**Kick-off: waiter robot for hire**

A rental firm wants a robot in the shape of a waiter, with one tray, for restaurants and events. It carries food from kitchen to table, where guests help themselves. Hirers treat equipment roughly, and units travel upright by van every week. We'll build 100 a year.

**Service**
- Carry 10 kg at 0.7 m/s or more, for eight hours. Recharge overnight from the firm's 24 V, 4 A chargers.
- Tray: flat area at least 360 x 240 mm, rim 850 to 1,050 mm above the floor.
- Follow the firm's 30 mm magnetic floor tape and read its 13.56 MHz table cards.
- Notice people and chair legs ahead, and stop.

**Room**
- Pass 750 mm doors with 50 mm spare on each side.
- Turn on the spot within 1.2 m.
- At most 1,650 mm tall, so that staff see over it, and 65 kg empty, for two people to lift.
- Level indoor floors, with door strips up to 5 mm.

**Abuse**
- A guest leans on the front of the loaded tray: 200 N.
- A palm strikes the stop control: 250 N.
- Someone pushes the head sideways, 1,400 mm up: 100 N.
- In the van, the power pack stays put under a level knock of 1 g.

**Safety**
- A stop control to IEC 60947-5-1 halts the loaded robot within 0.5 m. One welded contact must not keep a motor running.

**Service in the depot**
- One technician lays power pack, fuses and main electronics open with at most ten screws of one size.

**Money and means**
- Works cost: 2,500 euros. All moulds and forming tools together: 20,000 euros.
- We are a small sheet-metal and machine shop. We have no laminating room, and two people assemble.

## Design

**1. What the brief asks of the structure**

Without ballast the estimated mass is 49 kg. A piece-by-piece sum comes out higher, near 56 kg. Steel plates on the deck bring the robot to 63 kg, so I size the drives for 73 kg loaded and start the stability sums at 49 kg.

The lean sets the arms. At the tray's rim, 460 mm ahead of the body axis, 200 N gives 92 N m; half the payload adds 49 N x 0.3 m = 15 N m. One arm may have to take all 107 N m. The head push sets the track and the ballast, and the blow on the stop button sets the mast.

**2. Turning in 1.2 m: drive wheels in the middle**

Two driven wheels under the body axis steer by speed difference, with four casters around them. The tray's front corner then sweeps a radius of 501 mm, a circle of 1.0 m. With the axle 215 mm further back, two casters would do, but the radius grows to 703 mm and the circle to 1.4 m. That fails.

The doors leave 650 mm of width. The skirt takes 648 mm, and the wheels stand just inside it on a 568 mm track. The casters sit at 400 x 430 mm, clear of the tape's line.

**3. Keeping six wheels on the floor**

With fixed drive wheels, a 5 mm strip under the front casters would lift the axle 5 x 239/430 = 2.8 mm, and the robot would stand there spinning. Each drive therefore hangs on a milled aluminium arm, pivoted 90 mm ahead of the axle. It can drop 10 mm and rise 7 mm.

The spring, 1.8 mm wire with 7.5 coils, gives about 2.4 N/mm. Squeezed by 34 mm it pushes with 80 N, which is 80 x 140/90 = 124 N at the wheel. The drive's own weight brings this to about 150 N, which the tyres need for their grip at a door strip. A hard polyurethane pad stops the upward travel, so that the wheel props the robot when it is pushed sideways.

**4. Drive**

Reaching 0.79 m/s in 3 s takes 73 x 0.79/3 = 19 N. Rolling drag at 2% adds 14 N. Two 25 W gearmotors at 1.47 N m give 2 x 1.47/0.05 = 59 N, at 150 rpm.

A gearhead shaft shouldn't carry a wheel that guests push, so each wheel has its own 15 mm axle in two 6002 bearings. If the whole 716 N of the loaded robot, with its ballast, lands on one wheel, the outer bearing sees 716 x 50.5/22 = 1.6 kN, under three fifths of its static rating. An Oldham coupling with 0.4 mm of gap at each face of its disc keeps thrust off the gearhead.

**5. Energy that also works as ballast**

About 37 W, 2 of them for the ballast's drag, make 296 Wh in eight hours. Two 12 V, 22 Ah lead batteries hold 528 Wh and suit the firm's chargers. Lithium would be lighter, but it costs more, and this robot needs the weight: 12.4 kg low down and 190 mm behind the axle offsets much of the payload 300 mm ahead. Pan, foam and strap hold the batteries in the van.

The head push asks for more weight still. Beside the batteries, three 10 mm steel plates on each side add 7 kg at the same distance behind the axle. Each finished robot is weighed, and plates are added under longer screws, or left off under shorter ones that end above the casters' plates, until it reads 63 kg. There is room for as many plates again.

**6. A steel skeleton, so that the figure carries nothing**

Powered arms would need about 30 N m for the payload alone, and guests help themselves anyway. The arms are fixed.

- **Arms:** a bent 20 x 4 mm S355 tube runs inside each. At its tapped holes the net modulus is about 540 mm³, so 107 N m gives some 198 MPa against a yield of 355. The 4 mm wall also gives M4 screws over five turns of thread.
- **Shoulders:** two M8 screws in 9 mm holes, 33.5 mm apart, could let the tray's front sink 14 mm. Two 6 mm dowels, 42 mm apart, hold it level.
- **Mast:** two 25 x 2 mm square tubes. A blow that meets the stop button level bends the lower pair most, with about 104 MPa at the lower panel screws' holes; S235 yields at 235. The mast parts at the waist with four M6 screws.
- **Tray:** its holder stands on four rubber buffers that soften starts and stops. The sensor bar lies 3 mm below, clear as the buffers give under 10 kg; a full lean can close that gap.

**7. Skins aimed at 20,000 euros of tools**

An injection mould for an 866 mm tall skirt would use up the budget alone. Skirt and torso are vacuum-formed from ABS in front and back halves, over raised tools that set the inside, where the fittings are bonded. This asks for 3 degrees of draft and a seam at the widest plane. The head is rotationally moulded in PA6, in one piece, so there are no halves to join. Small shapes are sintered in nylon, or printed in PETG or resin, without tools.

Formed skins scatter. The lugs' screws therefore pass slots in the deck, and a 10 mm belt line at the waist, backed by a collar, takes up the height.

**8. Seeing and stopping**

Three ultrasonic pairs look out under the tray. Two infrared sensors and a sonar sit 68 mm above the floor, for feet and chair legs; a second sonar watches the rear. The low sonars tilt up 15 degrees to keep the floor out of near range. The tape sensor rides 25 mm above the floor on an aluminium bracket, which leaves the tape's field alone.

The stop button faces up, on a printed ledge at the torso's back. Its two contacts, in series, feed the coils of a main relay and of one changeover relay for each motor. Two contacts thus cut each motor, and the changeover relay shorts it as a brake.

**9. Cables**

Motor leads have slack for the swing arms and rise through grommets in the deck to the board panel on the mast. Leads from the sensor bar run inside the arm tubes, in sleeving that covers the thread burrs. The head's lead runs down the neck tube. Key switch and charging socket share one keyed plug, with loops that let the skirt's back stand clear before it is unplugged.

**Making**
- Laser-cut steel: deck, flanges, pan, strap, ballast plates. Laser-cut aluminium: brackets, board panel, tray holder.
- Sawn and welded tube: both masts. The shoulder plates are tapped and reamed after welding, so that both lie in line.
- Milled aluminium: swing arms, pivot forks. Turned: axles, housings, pins, spring guides.
- Formed ABS: skirt, torso, tray. Arm covers: PVC pipe and sintered nylon.
- Bought: gearmotors, couplings, bearings, wheels, casters, batteries, sensors, touch panel, switches.

**Assembly**
1. Build both drives; hang them under the deck, then fit casters and low sensors.
2. Bolt on the lower mast and the board panel; strap in the batteries and bolt down the ballast.
3. Slide on the skirt's front with its bonded fittings.
4. Bolt on the upper mast and arms; feed the leads; add the sensor bar.
5. Close the torso. Screw the head to the neck through the eye opening, then fit eye board and visor.
6. Add tray holder and skirt back. Push in the plug, then the fuses, through the hatch; close it and set in the tray.

For service, seven M4 screws release the skirt's back.

**Check against the brief**
- Payload 10 kg: met by the arm and drive sums above; with the ballast, 73 kg loaded needs 19 + 14 = 33 N of the drives' 59. Speed: met, 0.79 m/s rated.
- Eight hours: met on paper, 56% of the charge. Recharge: about 3 h at 4 A plus the slow finish; open until the firm agrees to put the socket's three-pole plug on its chargers, or an adapter lead is added.
- Tray: about 399 x 269 mm flat, rim at 947 mm; met.
- Tape and cards: sensor and reader fitted; reading to be tested.
- Doors: 51 mm spare on each side as drawn, but the deck's slots let the formed skirt stand 2 mm further out; open until its tools are narrowed to suit. Turning: 1.0 m, or 1.1 m with 50 mm of switching strip ahead of the tray; met. Height: 1,500 mm; met.
- Mass: met, at the 63 kg that the ballast makes up; to be weighed.
- 5 mm strip: missed from a standstill, to be tested at speed. From rest, an estimated 230 N on the front casters needs 132 N of push. The motors peak at 160 N, but at 100 N on each wheel the tyres would need a friction of 0.66. With 14 kg of ballast about 270 N would rest on the rear casters, which would then need 270 x 132/230 = 155 N, close to the motors' peak, and a friction of 0.78, which a smooth floor may not give. The springs therefore press each wheel with 150 N: the rear casters then carry 270 - 100 x 191/430 = 226 N and need 130 N, a friction of 0.43. The drive wheels ask more: from rest against a square strip, 22 mm ahead of the axle, each bears 150 x 90/68 = 198 N and needs 198 x 0.0218 = 4.3 N m, over the motors' peak of 4. They need motors and couplings for more torque, or a controller that backs off for a run-up.
- Lean of 200 N: on the very rim it asks 54 N m. At 49 kg, with 100 N on each wheel, there would be an estimated 56 against it. The ballast's 7 kg, 381 mm behind the front casters' wheels, add 26 N m. The springs' further 50 N on each wheel take off 100 N x 0.191 m = 19 N m, which leaves 63. Thin; to be tested.
- Stop blow: the mast holds. On a button that faced back, a steady push of 55 to 80 N would lift the rear casters if the wheels are blocked, and ballast and springs add only (26 - 19)/1.0 = 7 N. The button therefore faces up, and the palm presses down 118 mm behind the axle, between wheels and rear casters, where 250 N can't tip the robot. It stands 34 mm off the torso's back, which puts 250 x 34/38 = 224 N on the ledge's two upper screws. The four pillars behind the torso's back bend to at most 22 MPa, where PETG yields near 50. Across printed layers it bears less, so the layers must run along the pillars; a trial blow has to confirm it. A level push on the button's side can still tip the robot, so how short a blow it bears has to be worked out and tested; failing that, the button must be sunk into the ledge.
- Head push of 100 N: thin; to be tested. At 49 kg the robot would tip at 481 x 284/1,400 = 98 N, and leaning onto the hard pad would lower that further. At 56 kg there would be next to no margin. The doors allow little more track. The steel plates beside the batteries therefore bring the weighed robot to 63 kg. Its mass then lies at most about 75 mm behind the axle, where the line from wheel to rear caster is 258 mm out: 618 x 258/1,400 = 114 N. Leaning onto the pad, 7 mm in the 84 mm between caster and wheel, shifts a mass estimated 300 mm up by 25 mm and takes another 11 N. Some 103 N, or 100 with the rear caster's wheel turned inward, is too thin to trust, so mass has to move lower, or nearer the axle as far as the lean on the tray allows, and the push has to be tested before release. The steel also lengthens the stop, and loads the rear casters at a strip.
- Van knock: 122 N bends the pan's lip to about 24 MPa, a tenth of its yield, and tipping puts at most 122 x 84/77 = 133 N on the strap's two M6 rods; met.
- Stop within 0.5 m: estimated 0.35 m without ballast, and with 14 kg of it at most 0.35 x 73/59 = 0.43 m; to be tested. Welded contact: met, by two contacts in series for each motor and two in the button. A single one there would rely on its forced opening alone. The maker's proof of IEC 60947-5-1 for the button has yet to be asked for.
- Obstacles: **missed**. What the sensors see is to be tested, and there is no contact bumper; motor current has to reveal a touch. A switching strip ahead of skirt and tray has to drop the relays instead. From full speed the robot still rolls on up to 0.43 m, far past the strip's give, so it may exceed 0.1 m/s, which leaves 0.43 x 0.1/0.79 = 0.05 m, only while the sensors see the way clear; how hard it still presses is to be tested. Still to be worked out are a strip that gives those 0.05 m and follows the skirt's curve, a mount that leaves sensors and lamp free, and its contact in the relays' circuit.
- Opening: seven screws; met.
- Cost and tools: not costed; offers for pieces and tools, and two people's assembly time, have to be set against the 2,500 and 20,000 euros before release. Nothing needs laminating. Lead batteries, fixed arms, formed skins and toolless small pieces serve them.

One more trade-off: nothing holds the robot on a slope, so it is for level floors only.

The model below doesn't have the switching strip yet. I won't release it without one, nor before it has stood the head push.

design.py (build123d, millimetres) builds the pieces and their assembly, and ends with product, the parts list, where each made piece names the folder of its shop programs. Part 1 of 4:

FILE: design.py
"""Restaurant waiter robot: a fixed figure with a tray, on a tape-guided two-wheel chassis. It faces -y."""

import functools
import math

from build123d import *


SIDES = (1, -1)  # its left, its right
PITCH = {3: 0.5, 4: 0.7, 5: 0.8, 6: 1, 8: 1.25}
CLEAR = {3: 3.4, 4: 4.5, 5: 5.5, 6: 6.6, 8: 9}
HEAD_CLEAR = {4: 8, 6: 11}
INSERT_L = {3: 4, 4: 6, 6: 8}
CLINCH_HOLE = 5.4  # for an M4 self-clinching nut
SHEET, MAT_T, BOARD_T, BOND = 2, 3, 1.6, 0.1
LEAD_IN = 0.5


def corners(x, y):
    return [(sx * x, sy * y) for sx in SIDES for sy in SIDES]


def circle_of(d, count, start=0):
    return [(d / 2 * math.cos(a), d / 2 * math.sin(a)) for a in (math.radians(start + 360 * k / count) for k in range(count))]


# ---- Skins. Rows: height, half width, depth from the seam, fullness (2 is an ellipse)
WALL = 3
PRINT_WALL = 2
HEM_Z, WAIST_Z, NECK_TOP, NECK_D = 28, 894, 1290, 84
WAIST_GAP = 10  # a belt line over the waist collar; it takes up the scatter of skirt (4) and masts (4), and the skirt's warmth (1)
TORSO_Z = WAIST_Z + WAIST_GAP
SKIRT = ((0, 300, 301, 4.3), (110, 317, 316, 4), (210, 324, 320, 3.6), (300, 312, 309, 3.2), (400, 273, 274, 2.9), (480, 230, 229, 2.7),
         (550, 189, 184, 2.5), (620, 156, 146, 2.4), (700, 127, 114, 2.4), (780, 111, 94, 2.4), (850, 104, 85, 2.4), (925, 95, 80, 2.4))
CHEST = ((880, 102, 83, 2.4), (945, 96, 81, 2.4), (1000, 104, 96, 2.4), (1055, 124, 116, 2.4), (1100, 143, 112, 2.4), (1135, 160, 96, 2.5),
         (1165, 170, 77, 2.4), (1189, 155, 62, 2.3), (1208, 108, 51, 2.2), (1218, 66, 45, 2), (1236, 44, 42, 2), (1270, 42, 42, 2), (1320, 42, 42, 2))
BACK_DEPTHS = ((83, 2.4), (82, 2.5), (96, 3.1), (104, 3.2), (104, 3.2), (98, 3), (86, 2.7), (70, 2.4), (55, 2.2), (46, 2), (42, 2), (42, 2), (42, 2))
BACK = tuple((*row[:2], *depth) for row, depth in zip(CHEST, BACK_DEPTHS))
SKIRT_DRAFT, TORSO_DRAFT, BACK_FLAT, FLAT_BLEND, SEAM_TRIM = 3, 3, 84, 8, 0.15
SHOULDER_X, SHOULDER_Z, SHOULDER_R, SHOULDER_BLEND = 185, 1140, 52, 12
SLEEVE_Z, SLEEVE_CUT = 1098, (80, 18, 6.5)  # where the shoulder ends on the upper arm; the notch's width, height and radius
# Rows: place along the piece, from and to across, from and to in depth, fullness
HEAD = ((1230, -6, 6, -69, -59, 2), (1235, -24, 24, -82, -43, 2), (1255, -46, 46, -95, -8, 2), (1290, -68, 68, -104, 55, 2.1), (1325, -87, 87, -108, 90, 2.2),
        (1365, -100, 100, -110, 106, 2.2), (1405, -102, 102, -107, 110, 2.2), (1445, -91, 91, -91, 97, 2.1), (1478, -63, 63, -61, 69, 2), (1495, -32, 32, -29, 36, 2), (1500, -6, 6, -3, 9, 2))
FOREARM = ((-26, -17, 17, -17, 17, 2), (-15, -27, 27, -27, 27, 2), (0, -31, 31, -31, 31, 2), (40, -31, 31, -31, 31, 2), (130, -28, 28, -27, 24, 2), (215, -24, 24, -20, 22, 2.1), (262, -24, 24, -18, 21, 2.2),
           (318, -43, 28, -17, 23, 2.6), (372, -54, 31, -16, 23, 3), (420, -53, 30, -14, 20, 3), (446, -49, 26, -12, 10, 2.8), (458, -38, 15, -8, 2, 2.4))

# ---- Chassis
DECK_W, DECK_L, DECK_R, DECK_T, DECK_Z = 560, 560, 110, 6, 100
DECK_TOP = DECK_Z + DECK_T
TONGUE_W, TONGUE_Y, WHEEL_SLOT = 70, 296, (36, 70)
CASTERS = corners(200, 215)  # as far out as they can swivel inside the hem, so that a guest may lean on the loaded tray
CASTER_D, CASTER_W, CASTER_TRAIL, CASTER_PLATE, CASTER_HOLES = 75, 24, 24, (70, 60, 2.5), corners(26, 21)
SIDE_LUG_SCREWS, END_LUG_SCREWS, LUG_H, LUG_FOOT, LUG_PAD = ((266, 62), (266, -62)), ((24, 286), (-24, 286)), 30, 14, 5
WHEEL_ARCH = (34, 50, 5)  # in the side lug, for the wheel as it rises
LUG_SLOT, WASHER = 10, (6.4, 12, 1.6)  # slots square to the wall take up the skirt's scatter; ISO 7089
LUG_SCREWS = [(s * x, s * y) for s in SIDES for x, y in SIDE_LUG_SCREWS + END_LUG_SCREWS]

# ---- Wheel drives. Places along the axle are from the robot's middle
WHEEL_D, TYRE_W, TYRE_EDGE, TRACK = 100, 25, 3, 568  # the wheels stand just inside the hem, and catch a push from the side
AXLE_Z = WHEEL_D / 2
GEARHEAD, GEARHEAD_L, MOTOR_L, ENCODER_D, ENCODER_L, MOTOR_SHAFT_L = 60, 38, 77, 48, 14, 20
MOTOR_TAIL = -GEARHEAD_L - MOTOR_L
MOTOR_X, SPIGOT_D, SPIGOT_L, MOTOR_HOLES = 186, 32, 3, circle_of(70, 4, 45)
SWING_T, SWING_BLOCK, SWING_R, PIVOT, PIVOT_BOSS = 30, 64, 8, (-90, 0), 26  # the pivot is ahead of the axle, and level with it
SWING_X = MOTOR_X + SWING_T / 2
TAIL_END, TAIL_TOP, TAIL_T, SPRING_Y, SPRING_POCKET, GUIDE_HOLE = 65, 14, 12, 50, (21, 3), 15
HOUSING_X, FLANGE_D, FLANGE_T, BARREL_D, HOUSING_L, HOUSING_BORE = MOTOR_X + SWING_T, 82, 6, 46, 44, 28
BEARING_BORE, BEARING_D, BEARING_W, COLLAR_D, COLLAR_L = 15, 32, 9, 19, 13  # 6002-2RS
SEAT_L, END_FLOAT = 2 * BEARING_W + COLLAR_L, 0.1
CAP_X, CAP_BORE, CAP_HOLES, CAP_THREAD = HOUSING_X + HOUSING_L, 27, circle_of(39, 3, 90), 6
COUPLING_D, COUPLING_HUB, COUPLING_DISC, COUPLING_TENON = 25, 12, 8, (6, 3)  # an Oldham coupling, which takes 0.2 between the two shafts
COUPLING_GAP, SIGHT_HOLE = 0.4, 15  # at each face of the disc, so that no thrust reaches the gearhead; the gap is seen, and the motor's hub set, through the swing arm
DISC_X = MOTOR_X + MOTOR_SHAFT_L + COUPLING_GAP
STUB_D, STUB_L, AXLE_X, AXLE_L, END_THREAD = 10, COUPLING_HUB, DISC_X + COUPLING_DISC + COUPLING_GAP, 74, 16
COLLAR_AT = CAP_X - BEARING_W - COLLAR_L - AXLE_X
SLIP, TIGHT = 0.02, 0.01
SMALL_KEY, WHEEL_KEY = (3, 8, 1.8, 1.4), (5, 14, 3, 2.3)  # DIN 6885: width, length, depth in the shaft, depth in the hub
MOTOR_KEY_AT, STUB_KEY_AT, WHEEL_KEY_AT = MOTOR_SHAFT_L - COUPLING_HUB / 2, COUPLING_HUB / 2, 62
RIM_D, RIM_BORE, WEB_T, HUB_D, HUB_L, TREAD_AT = 84, 72, 8, 30, 26, 20  # the tread's middle is measured from the hub's inner end
HUB_X = TRACK / 2 - TREAD_AT
SPACER_D, SPACER_L = 20, HUB_X - CAP_X
BUSH_D, BUSH_L, BUSH_FLANGE = 12, 10, (18, 1)
FORK_T, FORK_L, FORK_W, FORK_DROP, FORK_R, FORK_HOLES = 6, 44, SWING_T + 2 * BUSH_FLANGE[1] + 0.4, 63, 9.5, (13, -13)
PIN_D, PIN_PLAY, PIN_HEAD, PIN_GROOVE, PIN_TIP = 10, 0.04, (14, 3), (8, 1.05), 3
PIN_GRIP = FORK_W + 2 * FORK_T + 0.3
GUIDE_D, GUIDE_L, GUIDE_COLLAR, GUIDE_SPIGOT, GUIDE_THREAD = 10, 71, (24, 3), (15, 6), 12
SPRING_D, SPRING_WIRE, SPRING_COILS, SPRING_FREE = 20, 1.8, 7.5, 70  # each wheel presses with 150 N, for its grip at a door strip; the casters keep half of the weight or more
SPRING_Z = AXLE_Z + TAIL_TOP - SPRING_POCKET[1]
SPRING_L = DECK_Z - GUIDE_COLLAR[1] - SPRING_Z
DROOP_PAD, PAD_STRETCH, BUMP_PAD, BUMP_X, SWING_RANGE = (20, 6), 0.5, (25, 20), 244, (-6.5, 4.5)  # a wheel drops 10 and rises 7: a door strip of 5, and 2 for the scatter of casters, tyre and pad. The pad is hard, so that the wheel catches a push from the side

# ---- Floor and low obstacle sensors
TAPE_SENSOR_Y, TAPE_SENSOR_Z, TAPE_SENSOR, TAPE_EAR_X, TAPE_EAR_Z = -150, 25, (165, 25, 16), 72, 26
TAPE_BRACKET_Y, TAPE_BRACKET_DROP, TAPE_BRACKET_FOOT, TAPE_BRACKET_HOLES = TAPE_SENSOR_Y + TAPE_SENSOR[1] / 2, 59, 28, ((60, 17), (-60, 17))
READER_Y, READER, READER_EAR_X, READER_SPACER = -85, (70, 50, 16), 43, 50
EYE_SPOTS = [(s * 140, -285) for s in SIDES]  # the brackets' faces: an infrared eye at each side
EYE_Z, EYE_D, EYE_NOSE, EYE_TAIL, EYE_PORT = 68, 18, 24, 22, 21  # each nose stands in its port, flush with the skirt
LOW_SONAR_Y, LOW_SONAR_TILT, LOW_SONAR_FLAT, LOW_SONAR_PORT = 277, 15, 8.2, 24  # one at each end, over the tape. The beam is 35 high and tilted up, and so meets the floor 1.5 m off, past the range that counts
LOW_SONAR_LEG = (35.5, 50)  # from the bracket's bend to the sonar, and to the end
EYE_BRACKET_W, EYE_BRACKET_DROP, EYE_BRACKET_FOOT, EYE_BRACKET_HOLES = 32, 47, 32, ((0, 12), (0, 25))
TAPE_GLAND, MOTOR_GROMMET, EYE_GROMMET_Y, SONAR_GROMMETS, GROMMET_HOLE = (0, -3, 46), (150, -60), -235, ((0, -225), (110, 225)), 20
GROMMETS = [(0, TAPE_SENSOR_Y + TAPE_GLAND[1]), (0, READER_Y - 5), *((s * MOTOR_GROMMET[0], MOTOR_GROMMET[1]) for s in SIDES), *((x, EYE_GROMMET_Y) for x, _ in EYE_SPOTS), *SONAR_GROMMETS]

# ---- Batteries
BATTERY, BATTERY_Y, TERMINAL = (181, 77, 167), 190, (78, 26)
POST_D, POST_DROP, BOOT, BOOT_STRETCH = 12, 12, (17, 16, 8), 0.5  # a terminal, and its foot below the lid; its boot's diameter, height and neck
PAN_W, PAN_L, PAN_LIP, PAN_HOLES = BATTERY[0], 2 * BATTERY[1], 30, corners(70, 55)
BATTERY_Z, FOAM = DECK_TOP + SHEET + MAT_T, (130, 20, 3)  # foam on the pan's lips takes up the batteries' scatter
STRAP_L, STRAP_W, STRAP_LIP, ROD_X, ROD_L = 232, 28, 14, 106, 200
BALLAST, BALLAST_T, BALLAST_STACK, BALLAST_X, BALLAST_HOLES = (130, 130, 40), 10, 3, CASTERS[0][0], (50, -50)  # a stack at each side of the batteries brings the robot to 63 kg, against a push at the head

# ---- Mast and arm cores
TUBE, TUBE_WALL, TUBE_CORNER, POST_X, PLATE_T, VENT_D = 25, 2, 1.5, 40, 6, 10  # the corner radius is in walls
FOOT_W, FOOT_HOLES = 150, corners(60, 60)
WAIST_HOLES, WAIST_FLANGE, WAIST_DISC, LOOM_WINDOW = corners(56, 42), (134, 106, 14), (90, 74), (40, 56, 10)  # holes on a 140 circle
WAIST_JOINT = WAIST_Z + 2
WAIST_COLLAR, COLLAR_LAP, COLLAR_WALL, COLLAR_BOSS, COLLAR_SCREWS = (93, 77, 2.25), 17, 2.6, 12, ((0, 64), (0, -64))  # half width, half depth and fullness; it reaches so far into skirt and torso
POST_Z = DECK_TOP + PLATE_T
POST_L, CHEST_POST_Z = WAIST_JOINT - PLATE_T - POST_Z, WAIST_JOINT + PLATE_T
CHEST_POST_L = SHOULDER_Z - TUBE / 2 - CHEST_POST_Z
CORE_D, CORE_WALL, CORE_R, CORE_UP, CORE_OUT, ELBOW_Z = 20, 4, 45, 232, 380, 886
BUSH_IN_CORE, CABLE_BUSH_WALL, CABLE_BUSH_LIP, SLEEVING = 8, 1, 1.5, (10, 0.7)  # bore and wall of the sleeving that lines a core between its bushes
ARM_BOLTS, ARM_FLANGE, SHOULDER_PLATE, SHOULDER_T = (-5.5, 28), (31, -56, 38), (33, -28, 38), 8  # heights from the shoulder; width, from, to. The elbow slides over the flange
DOWEL, DOWEL_AT, DOWEL_TIGHT, DOWEL_SLIP = (6, 16), (9.5, 19), 5.98, 6.03  # ISO 2338; two at each shoulder keep the tray level
DOWELS = [(s * DOWEL_AT[0], s * DOWEL_AT[1]) for s in SIDES]
DOWEL_SLOT = (7.5, 6.05)  # the arm's upper dowel stands in a slot that points at the lower one, and so takes up their pitch
BAR_HALF, LOOM_HOLE = SHOULDER_X - CORE_D / 2 - 2 * SHOULDER_T, 14
NECK_TUBE_Z, NECK_TUBE_TOP, NECK_WALL, NECK_SCREWS = SHOULDER_Z + TUBE / 2, 1368, 3, (1334, 1356)

# ---- Electronics. Sockets are in each board's own x and y
PANEL_W, PANEL_Z, PANEL_TONGUE, PANEL_SCREWS, STANDOFF_L, STANDOFF_D = 240, (225, 620), (105, 820), (282, 770), 10, 4.2
DRIVE_BOARD, DRIVE_BOARD_Z, CONTROL_BOARD, CONTROL_BOARD_Z, BOARD_EDGE = (150, 130), 395, (150, 110), 545, 5
BOARD_Y, BOARD_HOLE = TUBE / 2 + STANDOFF_L, 3.2
FUSE_X, FUSE_Z, FUSE_EAR_X = (-55, 55), 304, 20  # main and charging fuse; the socket for the back cover's plug stands between them
COVER_SOCKET, COVER_PLUG, PLUG_DEPTH, PLUG_KEY = (28, 22, 28), (24, 16, 30), 12, 4
LANE, LANES_X, MOTOR_LANES, LOOM_Y, LOOM_Z = 5, 85, (24, -42), 20, (150, 265, 660, 780)  # where the looms run
CLAMP, CLIP, CLAMP_WALL, CLIP_X = (35, 7, 14), (7, 7, 14), 1.5, 94  # opening and length of a cable clamp, and of a clip on the hatch frame
CLAMPS = [*((s * (LANES_X + 2.5 * LANE), z) for s in SIDES for z in (250, 415)), *((x, 245) for x in MOTOR_LANES), (0, 805)]
DRIVE_SOCKETS = {"battery": (-58, -56), "left motor": (-5.5, -56), "right motor": (44.5, -56), "stop": (-56, 57), "link": (10, 56), "inhibit": (-33, -58)}
CONTROL_SOCKETS = {"link": (10, -46), "left encoder": (-52, -47), "right encoder": (52, -47), "tape": (-68, -26), "left eye": (-68, -6), "lamp": (-68, 12), "rear sonar": (-68, 30),
                   "cards": (68, -32), "right eye": (68, -17), "low sonar": (68, -2), "left sonar": (-52, 47), "middle sonar": (-32, 47), "touch": (-10, 47), "head": (16, 47), "right sonar": (52, 47)}

# ---- Skirt fittings
LAMP_Z, LAMP, LENS_T, LENS_Y = 178, (230, 40, 12), 8, 312.5
LAMP_BOX, LAMP_BACK, LAMP_BOARD, LAMP_HOLES, LAMP_SOCKET = (252, 60, 8), 294, (244, 52), corners(116, 20), (95, -16)
LAMP_BOARD_HOLE = 3.7  # takes up the scatter and the warmth of the long printed housing
HATCH_Y, HATCH_Z, HATCH_LEAN = 294, 270, 10  # a flat on the back of the skirt
HATCH, HATCH_OPENING, HATCH_SCREWS, FRAME_T = (228, 220, 20), (196, 184, 10), corners(106, 60), 8
VENTS, VENT_PITCH, VENT_SLOT = 9, 13, (70, 5)
KEY_AT, KEY_D, CHARGE_AT, CHARGE_D = (35, 435), 19, (-35, 435), 16
RIB_T, RIB_W, RIB_Z, RIB_TENON, RIB_PLAY = 8, 16, (DECK_TOP + LUG_FOOT, 866), 10, 0.3
HIP_Z, GIRDLE_Z, CLEAT, FLANK_Y, LUG_SEAT_Z = 480, 850, (68, 24, 8), 20, DECK_TOP + LUG_FOOT / 2  # the back half's screws; a cleat's length, height and bridge

# ---- Torso fittings
CROSSBARS, CROSSBAR, PILLAR_D = ((62, 1005), (84, 1085)), (20, 14), 14  # each bar's pillar x and height; its height and depth
SEAM_STRIP = (930, 1095)
TOUCH_Z, TOUCH, TOUCH_CUT, TOUCH_HOLES = 1098, (150, 96, 7), (126, 76, 4), corners(69, 42)
STOP_Z, STOP_HOLE, DOUBLER = 1005, 22.3, (84, 48, 10)  # IEC 60947-5-1
LEDGE, LEDGE_ROOM, LEDGE_WALL, STOP_OUT, LEDGE_HOLES = (80, 60, 46), 44, 4, 34, corners(31, 15)  # the button faces up, so that the palm presses down between the casters

# ---- Arms, sensor bar and tray
ARM_D, ARM_WALL, MITRE_GAP = 63, 2.4, 0.2  # EN ISO 1452 pipe
ELBOW_D, ELBOW_TOP, ELBOW_SPIGOT, PIPE_PLAY = 62, 36, 12, 0.9
SLEEVE_GAP, SPOT_FACE = 1, 0.5
ARM_L = SLEEVE_Z - SLEEVE_GAP - ELBOW_Z - ELBOW_TOP
WRIST, WRIST_WALL, ARM_RIB = 245, 5, 11  # from the elbow
ARM_SCREWS, FOREARM_SCREWS, HAND_SCREWS, BUFFERS, BUFFER = (56, 80), (180, 230), (260, 310), (190, 360), (15, 15)  # from the elbow
BAR, BAR_Y, SONAR_X = (430, 40, 26), -456, (164, 0, -164)
BAR_GAP = 3  # under the tray holder, which stays clear of the bar as it sinks on its buffers
SONAR_D, SONAR_PITCH, SONAR_L, SONAR_HOLES = 16, 26, 12, ((20.5, 8), (-20.5, -8))
BAR_ROOM, COVER_SCREWS, BAR_SCREW, CABLE_PORT = 384, (110, 40, -40, -110), (201, -430), 10
FINGER_GAPS, CABLE_RISE = (-33, -13, 6), 9
TRAY, TRAY_H, TRAY_Y, TRAY_WALL, TRAY_RIM, TRAY_SLOPE = (450, 320, 34), 31, -300, 2.5, 10, 20
HOLDER_Z = ELBOW_Z + CORE_D / 2 + BUFFER[1]
BAR_Z = HOLDER_Z - BAR_GAP - BAR[2] / 2
TRAY_Z = HOLDER_Z + SHEET + MAT_T
HOLDER, HOLDER_LIP, HOLDER_LIPS = (416, 286), 15, (340, 200)
HOLDER_HOLES = [(s * SHOULDER_X, -TRAY_Y - along) for s in SIDES for along in BUFFERS]

# ---- Head
VISOR_Z, VISOR_H, VISOR_TOP, VISOR_BOTTOM, VISOR_T, VISOR_PLAY = 1348, 58, 138, 120, 2, 0.4
BEZEL, VISOR_LEDGE, EYE_BOX_Y, BOX_PLAY = 1.7, 2, -60, 0.2
STEM_RIB, STEM_FOOT, SADDLE_PLAY, SADDLE_BACK, SADDLE_LEDGE = 5, 80, 0.3, 8, 3.5
SCREW_WINDOW, PLUG_WINDOW, PLUG_WINDOW_X = (22, 34, 3), (25, 34, 3), 31  # in the back of the eye box
EYE_ARCH, EYE_W = ((11, 1350), (32, 1363), (54, 1357)), 9
EYE_LENS_Y, EYE_BOARD_Y, EYE_BOARD, EYE_BOARD_Z, EYE_BOARD_HOLES, EYE_SOCKETS = -75, -70, (114, 38), 1353, ((49, -10), (-49, -10)), ((26, -11), (39, -11), (-39, -11))
HEAD_LOOP_Z = 1440  # the top of the leads' slack, which lets the eye board out in front of the face
EAR_X, EAR_Z, EAR_TILT, EAR_D, EAR_H = 102, 1346, 12, 58, 13
EAR_PORT, SPEAKER_D, SPEAKER_H = 24, 40, 5
NECK_GAP, NECK_CUT_Z = 2, 1296


# ======== Sculpted bodies and sketches that several pieces share

def eased(rows, count):
    """Rows at even steps, on curves that pass through the given ones and never overshoot them."""
    steps = [math.hypot(b[0] - a[0], b[1] - a[1]) for a, b in zip(rows, rows[1:])]
    rates = [[(v - u) / h for u, v in zip(a, b)] for a, b, h in zip(rows, rows[1:], steps)]
    slopes = [rates[0], *([2 * p * q / (p + q) if p * q > 0 else 0 for p, q in zip(a, b)] for a, b in zip(rates, rates[1:])), rates[-1]]
    out = []
    for i in range(count):
        s, k = i * sum(steps) / (count - 1), 0
        while k < len(steps) - 1 and s > steps[k]:
            s, k = s - steps[k], k + 1
        t, h = s / steps[k], steps[k]
        out.append([(1 + 2 * t) * (1 - t) ** 2 * a + t * (1 - t) ** 2 * h * p + t * t * (3 - 2 * t) * b + t * t * (t - 1) * h * q for a, b, p, q in zip(rows[k], rows[k + 1], slopes[k], slopes[k + 1])])
    return out


def full(angle, n):
    """A point of the unit superellipse."""
    c, s = math.cos(angle), math.sin(angle)
    r = (abs(c) ** n + abs(s) ** n) ** (-1 / n)
    return r * c, r * s


def sunk(grid, inset, closed):
    """A net of points, moved square to its surface; the end rows stay flat."""
    step = lambda line, k, ring: line[(k + 1) % len(line)] - line[k - 1] if ring else line[min(k + 1, len(line) - 1)] - line[max(k - 1, 0)]
    grid = [[p - step(line, k, closed).cross(step([g[k] for g in grid], i, False)).normalized() * inset for k, p in enumerate(line)] for i, line in enumerate(grid)]
    for end in (0, -1):
        level = sum(p.Z for p in grid[end]) / len(grid[end])
        grid[end] = [Vector(p.X, p.Y, level) for p in grid[end]]
    return grid


@functools.cache
def half_skin(rows, count, draft, inset=0):
    """Half a body on the +y side of its seam, with draft, and a run-out past the seam."""
    lean, grid = math.tan(math.radians(draft)), []
    for z, half, depth, n in eased(rows, count):
        arch = [(1, -0.2), *(full(math.pi * k / 16, n) for k in range(17)), (-1, -0.2)]
        grid.append([Vector((half - lean * depth * v) * u, depth * v, z) for u, v in arch])
    return Solid.make_loft([Wire([Edge.make_spline(line, parameters=list(range(len(line)))), Edge.make_line(line[-1], line[0])]) for line in sunk(grid, inset, False)])


@functools.cache
def whole_skin(rows, count, inset=0):
    """A closed body along z."""
    grid = [[Vector((x0 + x1 + (x1 - x0) * u) / 2, (y0 + y1 + (y1 - y0) * v) / 2, z) for u, v in (full(math.pi * (k + 2) / 12, n) for k in range(24))] for z, x0, x1, y0, y1, n in eased(rows, count)]
    return Solid.make_loft([Wire(Edge.make_spline(line, periodic=True, parameters=list(range(len(line) + 1)))) for line in sunk(grid, inset, True)])


def skirt_skin(inset=0):
    return half_skin(SKIRT, 14, SKIRT_DRAFT, inset)


def torso_skin(rows, inset=0):
    return half_skin(rows, 32, TORSO_DRAFT, inset)


def head_skin(inset=0):
    return whole_skin(HEAD, 24, inset)


def block(xs, ys, zs):
    return Solid.make_box(xs[1] - xs[0], ys[1] - ys[0], zs[1] - zs[0], Plane(origin=(xs[0], ys[0], zs[0])))


def rod(plane, d, start, end):
    return Solid.make_cylinder(d / 2, end - start, plane.offset(start))


def facing(origin, way):
    """A plane whose z points that way, with its x level."""
    way = Vector(way).normalized()
    return Plane(origin, x_dir=(1, 0, 0) if abs(way.Z) > 0.99 else Vector(0, 0, 1).cross(way).normalized(), z_dir=way)


def window(size, z, ys, grow=0):
    """A prism along y on a rounded rectangle."""
    with BuildPart() as prism:
        with BuildSketch(facing((0, ys[0], z), (0, 1, 0))):
            RectangleRounded(size[0] + 2 * grow, size[1] + 2 * grow, size[2] + abs(grow))
        extrude(amount=ys[1] - ys[0])
    return prism.part


@functools.cache
def on_skirt(x, z):
    """The plane that touches the back of the skirt at x and z."""
    point, normal = max(skirt_skin().find_intersection_points(Axis((x, 0, z), (0, 1, 0))), key=lambda hit: hit[0].Y)
    return facing(point, normal)


@functools.cache
def on_flank(s, y, z):
    """The plane that touches a side of the skirt at y and z."""
    point, normal = max(skirt_skin().find_intersection_points(Axis((0, y, z), (s, 0, 0))), key=lambda hit: s * hit[0].X)
    return facing(point, normal)


def half_section(outline):
    """The section of a turned piece, from radii and heights."""
    with BuildSketch(Plane.XZ) as section:
        Polygon(*outline, align=None)
    return section.sketch


def oval(half_width, half_depth, n):
    with BuildSketch() as sketch:
        with BuildLine():
            Spline(*[(half_width * u, half_depth * v) for u, v in (full(math.pi * k / 12, n) for k in range(24))], periodic=True)
        make_face()
    return sketch.sketch


def lip(at, way, height, t=SHEET):
    """The section of a flange that rises from a sheet's edge at this point, bent at a radius of one thickness."""
    way = Vector(*way)
    with BuildSketch(Plane(Vector(*at), x_dir=way, z_dir=way.cross(Vector(0, 0, 1)))) as section:
        with Locations((0, 2 * t)):
            Circle(2 * t)
            Circle(t, mode=Mode.SUBTRACT)
        Rectangle(2 * t, 2 * t, align=Align.MIN, mode=Mode.INTERSECT)
        with Locations((t, 2 * t)):
            Rectangle(t, height - 2 * t, align=Align.MIN)
    return section.sketch


def tapped(plane, d, depth):
    """A blind thread below a plane, with the tap drill three pitches deeper."""
    return rod(plane, d, -depth, 0) + rod(plane, round(d - PITCH[d], 1), -depth - 3 * PITCH[d], 0)


def insert_hole(plane, d):
    return rod(plane, d + 1, -INSERT_L[d] - 3, 0)


def keyway(key, shaft_d, at):
    """A shaft's keyway, toward +y."""
    with BuildPart() as slot:
        with BuildSketch(Plane((0, shaft_d / 2 - key[2], at), x_dir=(0, 0, 1), z_dir=(0, 1, 0))):
            SlotOverall(key[1], key[0])
        extrude(amount=key[0])
    return slot.part


def board_holes(size):
    return corners(size[0] / 2 - BOARD_EDGE, size[1] / 2 - BOARD_EDGE)


LOW = (Align.CENTER, Align.CENTER, Align.MIN)
HIGH = (Align.CENTER, Align.CENTER, Align.MAX)
WIDE = (-400, 400)


# ======== Chassis and wheel drives

BRACKET_SCREWS = [(x, TAPE_BRACKET_Y + 2 * SHEET + y) for x, y in TAPE_BRACKET_HOLES] + [(x + u, y + 2 * SHEET + v) for x, y in EYE_SPOTS for u, v in EYE_BRACKET_HOLES]
BRACKET_SCREWS += [(u, s * (v - LOW_SONAR_Y)) for s in SIDES for u, v in EYE_BRACKET_HOLES]
FORK_SCREWS = [(s * SWING_X, PIVOT[0] + y) for s in SIDES for y in FORK_HOLES]
BALLAST_SCREWS = [(s * BALLAST_X, BATTERY_Y + y) for s in SIDES for y in BALLAST_HOLES]
DECK_THREADS = {
    6: [(x + u, y + v) for x, y in CASTERS for u, v in CASTER_HOLES] + FORK_SCREWS + [(s * BUMP_X, 0) for s in SIDES] + BALLAST_SCREWS,
    4: BRACKET_SCREWS + [(s * READER_EAR_X, READER_Y) for s in SIDES] + [(x, BATTERY_Y + y) for x, y in PAN_HOLES],
}


def make_deck():
    with BuildPart() as deck:
        with BuildSketch():
            RectangleRounded(DECK_W, DECK_L, DECK_R)
            RectangleRounded(TONGUE_W, 2 * TONGUE_Y, 10)
            with Locations(*[(s * TRACK / 2, 0) for s in SIDES]):
                RectangleRounded(*WHEEL_SLOT, 6, mode=Mode.SUBTRACT)
            for screws, angle in ((SIDE_LUG_SCREWS, 0), (END_LUG_SCREWS, 90)):
                with Locations(*[(s * x, s * y) for s in SIDES for x, y in screws]):
                    SlotOverall(LUG_SLOT, CLEAR[6], rotation=angle, mode=Mode.SUBTRACT)
        extrude(amount=DECK_T)
        for d, spots in ((CLEAR[8], FOOT_HOLES), (CLEAR[6], [(s * x, y) for s in SIDES for x, y in ((SWING_X, SPRING_Y), (ROD_X, BATTERY_Y))]), (GROMMET_HOLE, GROMMETS), *DECK_THREADS.items()):
            with Locations(*spots):
                Hole(d / 2)
    return deck.part


def make_swing_arm():
    """About the axle, which runs along z; x is rearward and y is up."""
    half, nose = SWING_BLOCK / 2, PIVOT_BOSS / 2
    with BuildPart() as arm:
        with BuildSketch() as outline:
            Polygon((half, half), (-half, half), (PIVOT[0], PIVOT[1] + nose), (PIVOT[0], PIVOT[1] - nose), (-half, -half), (half, -half),
                    (half, TAIL_TOP - TAIL_T), (TAIL_END, TAIL_TOP - TAIL_T), (TAIL_END, TAIL_TOP), (half, TAIL_TOP), align=None)
            fillet(outline.vertices().filter_by(lambda v: abs(abs(v.X) - half) < 0.1), SWING_R - 1.5)
            with Locations(PIVOT):
                Circle(nose)
            for s in SIDES:
                fillet(outline.vertices().sort_by_distance((PIVOT[0], PIVOT[1] + s * nose))[0], SWING_R)
        extrude(amount=SWING_T / 2, both=True)
        for d, spots in ((SPIGOT_D, [(0, 0)]), (BUSH_D, [PIVOT]), (CLEAR[5], MOTOR_HOLES)):
            with Locations(*spots):
                Hole(d / 2)
        chamfer(arm.edges().filter_by(GeomType.CIRCLE).filter_by(lambda e: e.is_closed and e.radius > CLEAR[5]), LEAD_IN)
        with Locations(facing((SPRING_Y, TAIL_TOP, 0), (0, 1, 0))):
            CounterBoreHole(GUIDE_HOLE / 2, SPRING_POCKET[0] / 2, SPRING_POCKET[1], TAIL_T)
        add(rod(facing((0, 0, 0), (0, 1, 0)), SIGHT_HOLE, 0, half), mode=Mode.SUBTRACT)
    return arm.part


def make_bearing_housing():
    spigot, flange, barrel, seat, bore, c = (SPIGOT_D - SLIP) / 2, FLANGE_D / 2, BARREL_D / 2, BEARING_D / 2, HOUSING_BORE / 2, LEAD_IN
    shoulder = HOUSING_L - SEAT_L - END_FLOAT
    with BuildPart() as housing:
        revolve(half_section([(bore, -SPIGOT_L), (spigot - c, -SPIGOT_L), (spigot, c - SPIGOT_L), (spigot, 0), (flange - c, 0), (flange, c), (flange, FLANGE_T - c), (flange - c, FLANGE_T),
                              (barrel, FLANGE_T), (barrel, HOUSING_L - c), (barrel - c, HOUSING_L), (seat + c, HOUSING_L), (seat, HOUSING_L - c), (seat, shoulder), (bore, shoulder)]), Axis.Z)
        with Locations(*MOTOR_HOLES):
            Hole(CLEAR[5] / 2)
        add([tapped(Plane(origin=(x, y, HOUSING_L)), 3, CAP_THREAD) for x, y in CAP_HOLES], mode=Mode.SUBTRACT)
    return housing.part


def make_bearing_cap():
    """It holds the outer bearing and keeps hair from its seal."""
    with BuildPart() as cap:
        Cylinder(BARREL_D / 2 + 1, SHEET, align=LOW)
        Hole(CAP_BORE / 2)
        with Locations(*CAP_HOLES):
            Hole(CLEAR[3] / 2)
    return cap.part


def make_axle():
    stub, seat, hub, collar, c = (STUB_D - SLIP) / 2, (BEARING_BORE + TIGHT) / 2, (BEARING_BORE - SLIP) / 2, COLLAR_D / 2, LEAD_IN
    outer = COLLAR_AT + COLLAR_L
    with BuildPart() as axle:
        revolve(half_section([(0, 0), (stub - c, 0), (stub, c), (stub, STUB_L), (seat - c, STUB_L), (seat, STUB_L + c), (seat, COLLAR_AT), (collar, COLLAR_AT), (collar, outer), (seat, outer),
                              (seat, outer + BEARING_W), (hub, outer + BEARING_W + 1), (hub, AXLE_L - c), (hub - c, AXLE_L), (0, AXLE_L)]), Axis.Z)
        add([keyway(SMALL_KEY, STUB_D, STUB_KEY_AT), keyway(WHEEL_KEY, BEARING_BORE, WHEEL_KEY_AT), tapped(Plane.XY.offset(AXLE_L), 6, END_THREAD)], mode=Mode.SUBTRACT)
    return axle.part


def make_wheel_spacer():
    with BuildPart() as spacer:
        Cylinder(SPACER_D / 2, SPACER_L, align=LOW)
        Hole(BEARING_BORE / 2 + 0.1)
    return spacer.part


PIN_DROP = DECK_Z - AXLE_Z - PIVOT[1]


def make_pivot_fork():
    """Milled, so that both of its widths fit. Its web lies on z = 0; it hangs upside down under the deck."""
    inside, outside = FORK_W / 2, FORK_W / 2 + FORK_T
    with BuildPart() as fork:
        with BuildSketch(Plane.XZ) as outline:
            Polygon((-outside, 0), (outside, 0), (outside, FORK_DROP), (inside, FORK_DROP), (inside, FORK_T), (-inside, FORK_T), (-inside, FORK_DROP), (-outside, FORK_DROP), align=None)
            fillet(outline.vertices().group_by(Axis.Y)[1], FORK_R)
            chamfer(outline.vertices().group_by(Axis.Y)[-1], 2 * LEAD_IN)
        extrude(amount=FORK_L / 2, both=True)
        with Locations(*[(0, y) for y in FORK_HOLES]):
            Hole(CLEAR[6] / 2)
        with Locations(*[facing((s * outside, 0, PIN_DROP), (s, 0, 0)) for s in SIDES]):
            CounterSinkHole(PIN_D / 2, PIN_D / 2 + LEAD_IN, FORK_T, 90)
    return fork.part


def make_pivot_pin():
    pin, head, groove, c = (PIN_D - PIN_PLAY) / 2, PIN_HEAD[0] / 2, PIN_GROOVE[0] / 2, LEAD_IN
    past = PIN_GRIP + PIN_GROOVE[1]
    with BuildPart() as part:
        revolve(half_section([(0, -PIN_HEAD[1]), (head, -PIN_HEAD[1]), (head, 0), (pin, 0), (pin, PIN_GRIP), (groove, PIN_GRIP), (groove, past), (pin, past),
                              (pin, past + PIN_TIP - c), (pin - c, past + PIN_TIP), (0, past + PIN_TIP)]), Axis.Z)
    return part.part


def make_spring_guide():
    """Its collar lies on z = 0; it hangs upside down under the deck."""
    collar, spigot, stem, c = GUIDE_COLLAR[0] / 2, GUIDE_SPIGOT[0] / 2, GUIDE_D / 2, LEAD_IN
    step = GUIDE_COLLAR[1] + GUIDE_SPIGOT[1]
    with BuildPart() as guide:
        revolve(half_section([(0, 0), (collar, 0), (collar, GUIDE_COLLAR[1]), (spigot, GUIDE_COLLAR[1]), (spigot, step - 1), (spigot - 1, step), (stem, step), (stem, GUIDE_L - c), (stem - c, GUIDE_L), (0, GUIDE_L)]), Axis.Z)
        add([tapped(Plane.XY.offset(GUIDE_L), 6, GUIDE_THREAD), tapped(facing((0, 0, 0), (0, 0, -1)), 6, GUIDE_THREAD)], mode=Mode.SUBTRACT)
    return guide.part


def make_spring():
    with BuildPart() as spring:
        Cylinder(SPRING_D / 2, SPRING_L, align=LOW)
        Hole(SPRING_D / 2 - SPRING_WIRE)
    return spring.part


def make_droop_pad():
    with BuildPart() as pad:
        Cylinder(DROOP_PAD[0] / 2, DROOP_PAD[1], align=LOW)
        Hole((GUIDE_D - PAD_STRETCH) / 2)
    return pad.part


def angle_bracket(width, foot, drop, foot_holes, leg_holes, leg_d):
    """The foot lies on z = 0 and runs toward -y; the leg rises at +y."""
    with BuildPart() as bracket:
        add(block((-width / 2, width / 2), (-foot, 0), (0, SHEET)))
        with Locations(*[(x, -y) for x, y in foot_holes]):
            Hole(CLEAR[4] / 2)
        extrude(lip((0, 0), (0, 1), drop), width / 2, both=True)
        fillet(bracket.edges().filter_by(Axis.Y).group_by(Axis.Z)[-1] + bracket.edges().filter_by(Axis.Z).group_by(Axis.Y)[0], 4)
        add([rod(facing((x, 0, z), (0, 1, 0)), leg_d, 0, 3 * SHEET) for x, z in leg_holes], mode=Mode.SUBTRACT)
    return bracket.part


def make_tape_bracket():
    """Aluminium, so that it leaves the tape's field alone."""
    return angle_bracket(TAPE_SENSOR[0], TAPE_BRACKET_FOOT, TAPE_BRACKET_DROP, TAPE_BRACKET_HOLES, [(s * TAPE_EAR_X, DECK_Z - TAPE_SENSOR_Z - TAPE_EAR_Z) for s in SIDES], CLINCH_HOLE)


def make_corner_bracket():
    return angle_bracket(EYE_BRACKET_W, EYE_BRACKET_FOOT, EYE_BRACKET_DROP, EYE_BRACKET_HOLES, [(0, DECK_Z - EYE_Z)], EYE_D + 0.5)


SONAR_BEND = Pos(0, 0, 2 * SHEET) * Rot(90 - LOW_SONAR_TILT, 0, 0) * Pos(0, 0, -2 * SHEET)  # the leg's outer face, from the end of the bend
SONAR_SEAT = SONAR_BEND * Pos(0, LOW_SONAR_LEG[0]) * Rot(180, 0, 0)


def make_sonar_bracket():
    """The foot lies on z = 0 and runs toward -y. The leg tilts the sonar up, and the flat in its hole keeps the beam's broad side level."""
    with BuildPart() as bracket:
        for plane, length, end in ((Plane.XY, EYE_BRACKET_FOOT, Align.MAX), (Plane(SONAR_BEND), LOW_SONAR_LEG[1], Align.MIN)):
            with BuildSketch(plane) as flat:
                Rectangle(EYE_BRACKET_W, length, align=(Align.CENTER, end))
                fillet(flat.vertices().filter_by(lambda v: abs(v.Y) > 1), 4)
            extrude(amount=SHEET)
        with BuildSketch(Plane.XZ):
            Rectangle(EYE_BRACKET_W, SHEET, align=(Align.CENTER, Align.MIN))
        revolve(axis=Axis((0, 0, 2 * SHEET), (1, 0, 0)), revolution_arc=90 - LOW_SONAR_TILT)
        with Locations(*[(x, -y) for x, y in EYE_BRACKET_HOLES]):
            Hole(CLEAR[4] / 2)
        with BuildSketch(Plane(SONAR_SEAT)):
            Circle(EYE_D / 2 + 0.2)
            split(bisect_by=Plane.YZ.offset(LOW_SONAR_FLAT + 0.1), keep=Keep.BOTTOM)
        extrude(amount=-SHEET, mode=Mode.SUBTRACT)
    return bracket.part


def make_battery_pan():
    with BuildPart() as pan:
        Box(PAN_W, PAN_L, SHEET, align=LOW)
        with Locations(*PAN_HOLES):
            Hole(CLEAR[4] / 2)
        for s in SIDES:
            extrude(lip((s * PAN_W / 2, 0), (s, 0), PAN_LIP), PAN_L / 2 - 6, both=True)
            extrude(lip((0, s * PAN_L / 2), (0, s), PAN_LIP), PAN_W / 2 - 6, both=True)
    return pan.part


def make_battery_mat():
    with BuildPart() as mat:
        with BuildSketch():
            RectangleRounded(PAN_W - 2, PAN_L - 2, 5)
        extrude(amount=MAT_T)
        with Locations(*PAN_HOLES):
            Hole(5)
    return mat.part


def make_battery_strap():
    with BuildPart() as strap:
        Box(STRAP_L, STRAP_W, SHEET, align=LOW)
        with Locations(*[(s * ROD_X, 0) for s in SIDES]):
            Hole(CLEAR[6] / 2)
        for s in SIDES:
            extrude(lip((0, s * STRAP_W / 2), (0, s), STRAP_LIP), STRAP_L / 2, both=True)
    return strap.part


def make_ballast_plate():
    """It lies over a caster, whose screws end in its holes."""
    with BuildPart() as plate:
        with BuildSketch():
            RectangleRounded(*BALLAST)
        extrude(amount=BALLAST_T)
        with Locations(*[(0, y) for y in BALLAST_HOLES], *[(x, CASTERS[0][1] - BATTERY_Y + y) for x, y in CASTER_HOLES]):
            Hole(CLEAR[6] / 2)
    return plate.part


# ======== Mast and arm cores

def square_tube(length, wall=TUBE_WALL):
    with BuildPart() as tube:
        with BuildSketch():
            RectangleRounded(TUBE, TUBE, TUBE_CORNER * wall)
            RectangleRounded(TUBE - 2 * wall, TUBE - 2 * wall, (TUBE_CORNER - 1) * wall, mode=Mode.SUBTRACT)
        extrude(amount=length)
    return tube.part


def through_both_walls(z, d):
    """A screw's head passes the wall at +y and bears on the other one."""
    axis = facing((0, 0, z), (0, 1, 0))
    return rod(axis, CLEAR[d], -TUBE, 0) + rod(axis, HEAD_CLEAR[d], 0, TUBE)


def make_mast_foot():
    with BuildPart() as foot:
        with BuildSketch():
            RectangleRounded(FOOT_W, FOOT_W, 14)
        extrude(amount=PLATE_T)
        with Locations(*FOOT_HOLES):
            Hole(CLEAR[8] / 2)
        with Locations(*[(s * POST_X, 0) for s in SIDES]):
            Hole(VENT_D / 2)
    return foot.part


def make_mast_post():
    with BuildPart() as post:
        add(square_tube(POST_L))
        add([through_both_walls(z - POST_Z, 4) for z in PANEL_SCREWS], mode=Mode.SUBTRACT)
    return post.part


def make_waist_flange():
    with BuildPart() as flange:
        with BuildSketch():
            RectangleRounded(*WAIST_FLANGE)
            RectangleRounded(*LOOM_WINDOW, mode=Mode.SUBTRACT)
        extrude(amount=PLATE_T)
        with Locations(*WAIST_HOLES):
            Hole(3)
    return flange.part


def make_waist_disc():
    """Its rim centres the waist collar."""
    with BuildPart() as disc:
        with BuildSketch():
            Ellipse(*WAIST_DISC)
            RectangleRounded(*LOOM_WINDOW, mode=Mode.SUBTRACT)
        extrude(amount=PLATE_T)
        for d, spots in ((6, WAIST_HOLES), (4, COLLAR_SCREWS)):
            with Locations(*spots):
                Hole(CLEAR[d] / 2)
    return disc.part


def make_waist_collar():
    """It lies behind the belt line and laps skirt and torso, which it centres and leaves free to differ in height. Its bosses hang under the waist disc, whose underside is z = 0."""
    (half, deep, n), foot = WAIST_COLLAR, WAIST_Z - COLLAR_LAP - WAIST_JOINT
    with BuildPart() as collar:
        with BuildSketch(Plane.XY.offset(foot)):
            add(oval(half, deep, n))
            add(oval(half - COLLAR_WALL, deep - COLLAR_WALL, n), mode=Mode.SUBTRACT)
        extrude(amount=WAIST_GAP + 2 * COLLAR_LAP)
        with BuildSketch(Plane.XY.offset(foot)):
            for x, y in COLLAR_SCREWS:
                with Locations((x, y * (1 + COLLAR_BOSS / 2 / abs(y)))):
                    RectangleRounded(COLLAR_BOSS, 2 * COLLAR_BOSS, 4)
            add(oval(half - 1, deep - 1, n), mode=Mode.INTERSECT)
        extrude(amount=-foot)
        add([insert_hole(Plane(origin=(x, y, 0)), 4) for x, y in COLLAR_SCREWS], mode=Mode.SUBTRACT)
    return collar.part


def make_chest_post():
    with BuildPart() as post:
        add(square_tube(CHEST_POST_L))
        add([through_both_walls(z - CHEST_POST_Z, 6) for _, z in CROSSBARS], mode=Mode.SUBTRACT)
    return post.part


def make_shoulder_bar():
    with BuildPart() as bar:
        add(square_tube(2 * BAR_HALF))
        add(rod(facing((0, 0, BAR_HALF), (0, 1, 0)), LOOM_HOLE, -TUBE, TUBE), mode=Mode.SUBTRACT)
    return bar.part


def bolting_plate(size, d, dowels, dowel_d, joint_z):
    """Two screws draw the joint shut, and two dowels bear the tray's moment; their lead-ins lie in the joint's face."""
    with BuildPart() as plate:
        with BuildSketch():
            with Locations((0, (size[1] + size[2]) / 2)):
                RectangleRounded(size[0], size[2] - size[1], 8)
        extrude(amount=SHOULDER_T)
        with Locations(*[(0, y) for y in ARM_BOLTS]):
            Hole(d / 2)
        with Locations(*[facing((x, y, joint_z), (0, 0, joint_z - SHOULDER_T / 2)) for x, y in dowels]):
            CounterSinkHole(dowel_d / 2, DOWEL[0] / 2 + LEAD_IN, counter_sink_angle=90)
    return plate.part


def make_shoulder_plate():
    return bolting_plate(SHOULDER_PLATE, 8, DOWELS, DOWEL_TIGHT, SHOULDER_T)


def dowel_slot():
    with BuildSketch() as slot:
        with Locations(DOWELS[0]):
            SlotOverall(*DOWEL_SLOT, rotation=math.degrees(math.atan2(DOWEL_AT[1], DOWEL_AT[0])))
    return slot.sketch


def make_arm_flange():
    with BuildPart() as flange:
        add(bolting_plate(ARM_FLANGE, CLEAR[8], DOWELS[1:], DOWEL_SLIP, 0))
        extrude(dowel_slot(), SHOULDER_T, mode=Mode.SUBTRACT)
        chamfer(flange.faces().sort_by(Axis.Z)[0].inner_wires().sort_by_distance(DOWELS[0])[0].edges(), LEAD_IN)
    return flange.part


def make_neck_tube():
    """Its flat front sets the head straight; the head's screws end in that wall, clear of the lead."""
    with BuildPart() as tube:
        add(square_tube(NECK_TUBE_TOP - NECK_TUBE_Z, NECK_WALL))
        add([rod(facing((0, 0, z - NECK_TUBE_Z), (0, -1, 0)), 4, 0, TUBE) for z in NECK_SCREWS], mode=Mode.SUBTRACT)
    return tube.part


CORE_THREADS = [((0, 0, z), (0, 1, 0)) for z in ARM_SCREWS] + [((0, -y, 0), (0, 0, -1)) for y in FOREARM_SCREWS + HAND_SCREWS] + [((0, -y, 0), (0, 0, 1)) for y in BUFFERS]


def make_arm_core():
    """About the elbow."""
    with BuildPart() as core:
        with BuildLine(Plane.YZ):
            FilletPolyline((0, CORE_UP), (0, 0), (-CORE_OUT, 0), radius=CORE_R)
        with BuildSketch(Plane.XY.offset(CORE_UP)):
            Circle(CORE_D / 2)
            Circle(CORE_D / 2 - CORE_WALL, mode=Mode.SUBTRACT)
        sweep()
        add([rod(facing(at, way), 4, 0, CORE_D) for at, way in CORE_THREADS], mode=Mode.SUBTRACT)
    return core.part


# ======== Boards

STANDOFFS = [(x, z + y) for size, z in ((DRIVE_BOARD, DRIVE_BOARD_Z), (CONTROL_BOARD, CONTROL_BOARD_Z)) for x, y in board_holes(size)] + [(x + s * FUSE_EAR_X, FUSE_Z) for x in (*FUSE_X, 0) for s in SIDES]
PANEL_NUTS = [(s * POST_X, z) for s in SIDES for z in PANEL_SCREWS]


def make_board_panel():
    """y is the height above the floor."""
    with BuildPart() as panel:
        with BuildSketch() as outline:
            with Locations((0, PANEL_Z[0])):
                for width, top in ((PANEL_W, PANEL_Z[1]), PANEL_TONGUE):
                    Rectangle(width, top - PANEL_Z[0], align=(Align.CENTER, Align.MIN))
            fillet(outline.vertices(), 8)
        extrude(amount=SHEET)
        for d, spots in ((CLINCH_HOLE, PANEL_NUTS), (STANDOFF_D, STANDOFFS)):
            with Locations(*spots):
                Hole(d / 2)
    return panel.part


def bare_board(size, holes, d=BOARD_HOLE):
    with BuildPart() as board:
        with BuildSketch():
            RectangleRounded(*size, 3)
        extrude(amount=BOARD_T)
        with Locations(*holes):
            Hole(d / 2)
    return board.part


def make_drive_board():
    return bare_board(DRIVE_BOARD, board_holes(DRIVE_BOARD))


def make_control_board():
    return bare_board(CONTROL_BOARD, board_holes(CONTROL_BOARD))


def make_lamp_board():
    return bare_board(LAMP_BOARD, LAMP_HOLES, LAMP_BOARD_HOLE)


def make_eye_board():
    return bare_board(EYE_BOARD, EYE_BOARD_HOLES)


# ======== Skirt. Each half, with its fittings, is built facing +y, about the floor under the body's axis

HATCH_PLANE = facing((0, HATCH_Y, HATCH_Z), (0, math.cos(math.radians(HATCH_LEAN)), math.sin(math.radians(HATCH_LEAN))))


def skirt_body(back, inset=0):
    with BuildPart() as body:
        add(skirt_skin(inset))
        if back:
            split(bisect_by=HATCH_PLANE.offset(-inset), keep=Keep.BOTTOM)
    return body.part


def skirt_half(back):
    with BuildPart() as half:
        add(skirt_body(back))
        add(block(WIDE, (SEAM_TRIM, 400), (HEM_Z, WAIST_Z)), mode=Mode.INTERSECT)
        add([skirt_body(back, WALL), rod(facing((0, 0, EYE_Z), (0, 1, 0)), LOW_SONAR_PORT, 200, WIDE[1])], mode=Mode.SUBTRACT)
    return half.part


def make_skirt_front():
    with BuildPart() as skirt:
        add(skirt_half(back=False))
        add([window(LAMP, LAMP_Z, (200, WIDE[1])), *(rod(facing((x, 0, EYE_Z), (0, 1, 0)), EYE_PORT, 200, WIDE[1]) for x, _ in EYE_SPOTS)], mode=Mode.SUBTRACT)
    return skirt.part


def skirt_seats():
    """The back half comes off by seven screws, and lays boards, fuses and plugs open."""
    return [*(on_flank(s, FLANK_Y, z) for z in (LUG_SEAT_Z, HIP_Z, GIRDLE_Z) for s in SIDES), on_skirt(0, LUG_SEAT_Z)]


def behind_wall(seat):
    """The hole for an insert in a piece that lies against the skirt's inside."""
    return insert_hole(seat.offset(-WALL - BOND), 4) + rod(seat, 5, -WALL - 1, 0)


def skirt_back_holes():
    """Seat and diameter of the holes for key switch, charging socket and screws."""
    screws = skirt_seats() + [HATCH_PLANE.shift_origin(HATCH_PLANE.from_local_coords((x, y, 0))) for x, y in HATCH_SCREWS]
    return [(on_skirt(*KEY_AT), KEY_D + 0.5), (on_skirt(*CHARGE_AT), CHARGE_D + 0.5), *((seat, CLEAR[4]) for seat in screws)]


def make_skirt_back():
    with BuildPart() as skirt:
        add(skirt_half(back=True))
        add([window(HATCH_OPENING, HATCH_Z, (200, WIDE[1])), *(rod(seat, d, -10, 10) for seat, d in skirt_back_holes())], mode=Mode.SUBTRACT)
    return skirt.part


def cleat_seat(z):
    """The x at which a cleat's bridge passes the seam rib."""
    return on_flank(1, 0, z + CLEAT[1] / 2).origin.X - WALL - RIB_W - 2

def make_seam_rib():
    """Bonded into the front half, it locates the back half along the seam. It stands in the side lug, and its tenons place the cleats; y is the height above the floor."""
    skin, heights = skirt_skin(WALL + BOND), [RIB_Z[0] + (RIB_Z[1] - RIB_Z[0]) * k / 24 for k in range(25)]
    edge = [(max(point.X for point, _ in skin.find_intersection_points(Axis((0, RIB_T / 2, z), (1, 0, 0)))), z) for z in heights]
    with BuildPart() as rib:
        with BuildSketch():
            with BuildLine():
                outer, inner = Spline(*edge), Spline(*[(x - RIB_W, z) for x, z in edge])
                Line(outer @ 0, inner @ 0)
                Line(outer @ 1, inner @ 1)
            make_face()
            with Locations(*[(cleat_seat(z) - CLEAT[2], z) for z in (HIP_Z, GIRDLE_Z)]):
                Rectangle(CLEAT[2] + RIB_W, RIB_TENON, align=(Align.MIN, Align.CENTER))
        extrude(amount=RIB_T / 2, both=True)
    return rib.part


def cleat(z):
    """It straddles the seam rib: one leg is bonded into the front half, the other takes a screw of the back half."""
    (length, high, bridge), rib, mortise = CLEAT, cleat_seat(z), RIB_TENON / 2 + RIB_PLAY
    with BuildPart() as part:
        add(block((rib - bridge, 400), (0, length / 2), (z - high / 2, z + high / 2)))
        add(skirt_skin(WALL + BOND), mode=Mode.INTERSECT)
        add([block((rib, 400), (0, RIB_T / 2 + 1), (0, WAIST_Z)), block((0, rib), (0, RIB_T / 2 + RIB_PLAY), (z - mortise, z + mortise)), behind_wall(on_flank(1, FLANK_Y, z))], mode=Mode.SUBTRACT)
        mirror(about=Plane.XZ)
    return part.part


def make_hip_cleat():
    return cleat(HIP_Z)


def make_waist_cleat():
    return cleat(GIRDLE_Z)


def lug(xs, ys, screws, seat):
    """A foot on the deck and a pad on the skirt's wall. It is bonded in while screwed to a master deck, with the hem on gauge blocks."""
    with BuildPart() as part:
        add(block(xs, ys, (DECK_TOP, DECK_TOP + LUG_H)))
        add(skirt_skin(WALL + BOND), mode=Mode.INTERSECT)
        add(skirt_skin(WALL + LUG_PAD) & block(WIDE, (-10, 400), (DECK_TOP + LUG_FOOT, DECK_TOP + 2 * LUG_H)), mode=Mode.SUBTRACT)
        add([*(insert_hole(facing((x, y, DECK_TOP), (0, 0, -1)), 6) for x, y in screws), behind_wall(seat)], mode=Mode.SUBTRACT)
    return part.part


def make_side_lug():
    """It bridges the wheel."""
    x, y = SIDE_LUG_SCREWS[0]
    with BuildPart() as part:
        add(lug((x - 12, 400), (0, y + 14), [(x, y)], on_flank(1, FLANK_Y, LUG_SEAT_Z)))
        add(block(WIDE, (0, RIB_T / 2 + RIB_PLAY), RIB_Z), mode=Mode.SUBTRACT)
        mirror(about=Plane.XZ)
        with BuildSketch(Plane(origin=(TRACK / 2, 0, DECK_TOP))):
            Rectangle(*WHEEL_ARCH[:2])
        extrude(amount=WHEEL_ARCH[2], taper=45, mode=Mode.SUBTRACT)
    return part.part


def make_end_lug():
    return lug((-TONGUE_W / 2, TONGUE_W / 2), (END_LUG_SCREWS[0][1] - 11, 400), END_LUG_SCREWS, on_skirt(0, LUG_SEAT_Z))


def make_hatch():
    with BuildPart() as hatch:
        with BuildSketch():
            RectangleRounded(*HATCH)
            with GridLocations(VENT_PITCH, 0, VENTS, 1):
                SlotOverall(*VENT_SLOT, rotation=90, mode=Mode.SUBTRACT)
        extrude(amount=WALL)
        with Locations(*HATCH_SCREWS):
            Hole(CLEAR[4] / 2)
    return hatch.part


def make_hatch_frame():
    """Bonded behind the opening; it holds the inserts."""
    with BuildPart() as frame:
        with BuildSketch():
            RectangleRounded(*HATCH)
            RectangleRounded(HATCH_OPENING[0], HATCH_OPENING[1] + FRAME_T, HATCH_OPENING[2], mode=Mode.SUBTRACT)
        extrude(amount=FRAME_T)
        with Locations(*HATCH_SCREWS):
            Hole(2.5)
    return frame.part


def make_lamp_housing():
    with BuildPart() as housing:
        add(window(LAMP_BOX, LAMP_Z, (LAMP_BACK, WIDE[1])))
        add(skirt_skin(WALL + BOND), mode=Mode.INTERSECT)
        add([window(LAMP, LAMP_Z, (LENS_Y, WIDE[1])), window(LAMP, LAMP_Z, (LAMP_BACK, WIDE[1]), -3)], mode=Mode.SUBTRACT)
        add([insert_hole(facing((x, LAMP_BACK, LAMP_Z + z), (0, -1, 0)), 3) for x, z in LAMP_HOLES], mode=Mode.SUBTRACT)
    return housing.part


def make_lamp_lens():
    with BuildPart() as lens:
        with BuildSketch():
            RectangleRounded(LAMP[0] - 0.8, LAMP[1] - 0.8, LAMP[2])
        extrude(amount=LENS_T)
    return lens.part


# ======== Torso. Each half is built facing +y

def torso_body(rows, inset, zs):
    """Chest and shoulders, blended."""
    with BuildPart() as body:
        add(torso_skin(rows, inset))
        with Locations(*[(s * SHOULDER_X, 0, SHOULDER_Z) for s in SIDES]):
            Sphere(SHOULDER_R - inset, rotation=(0, 0, -90))
        add(block(WIDE, (-4, 400), zs), mode=Mode.INTERSECT)
        creases = [e for e in body.edges() if abs((e @ 0.5).Z - SHOULDER_Z) < SHOULDER_R and (e @ 0.5).Y > 10]
        fillet(creases, SHOULDER_BLEND + inset)
        if rows is BACK:
            add(block(WIDE, (BACK_FLAT - inset, 400), zs), mode=Mode.SUBTRACT)
            fillet(body.faces().filter_by(Plane.XZ).sort_by(Axis.Y)[-1].edges(), FLAT_BLEND - inset)
    return body.part
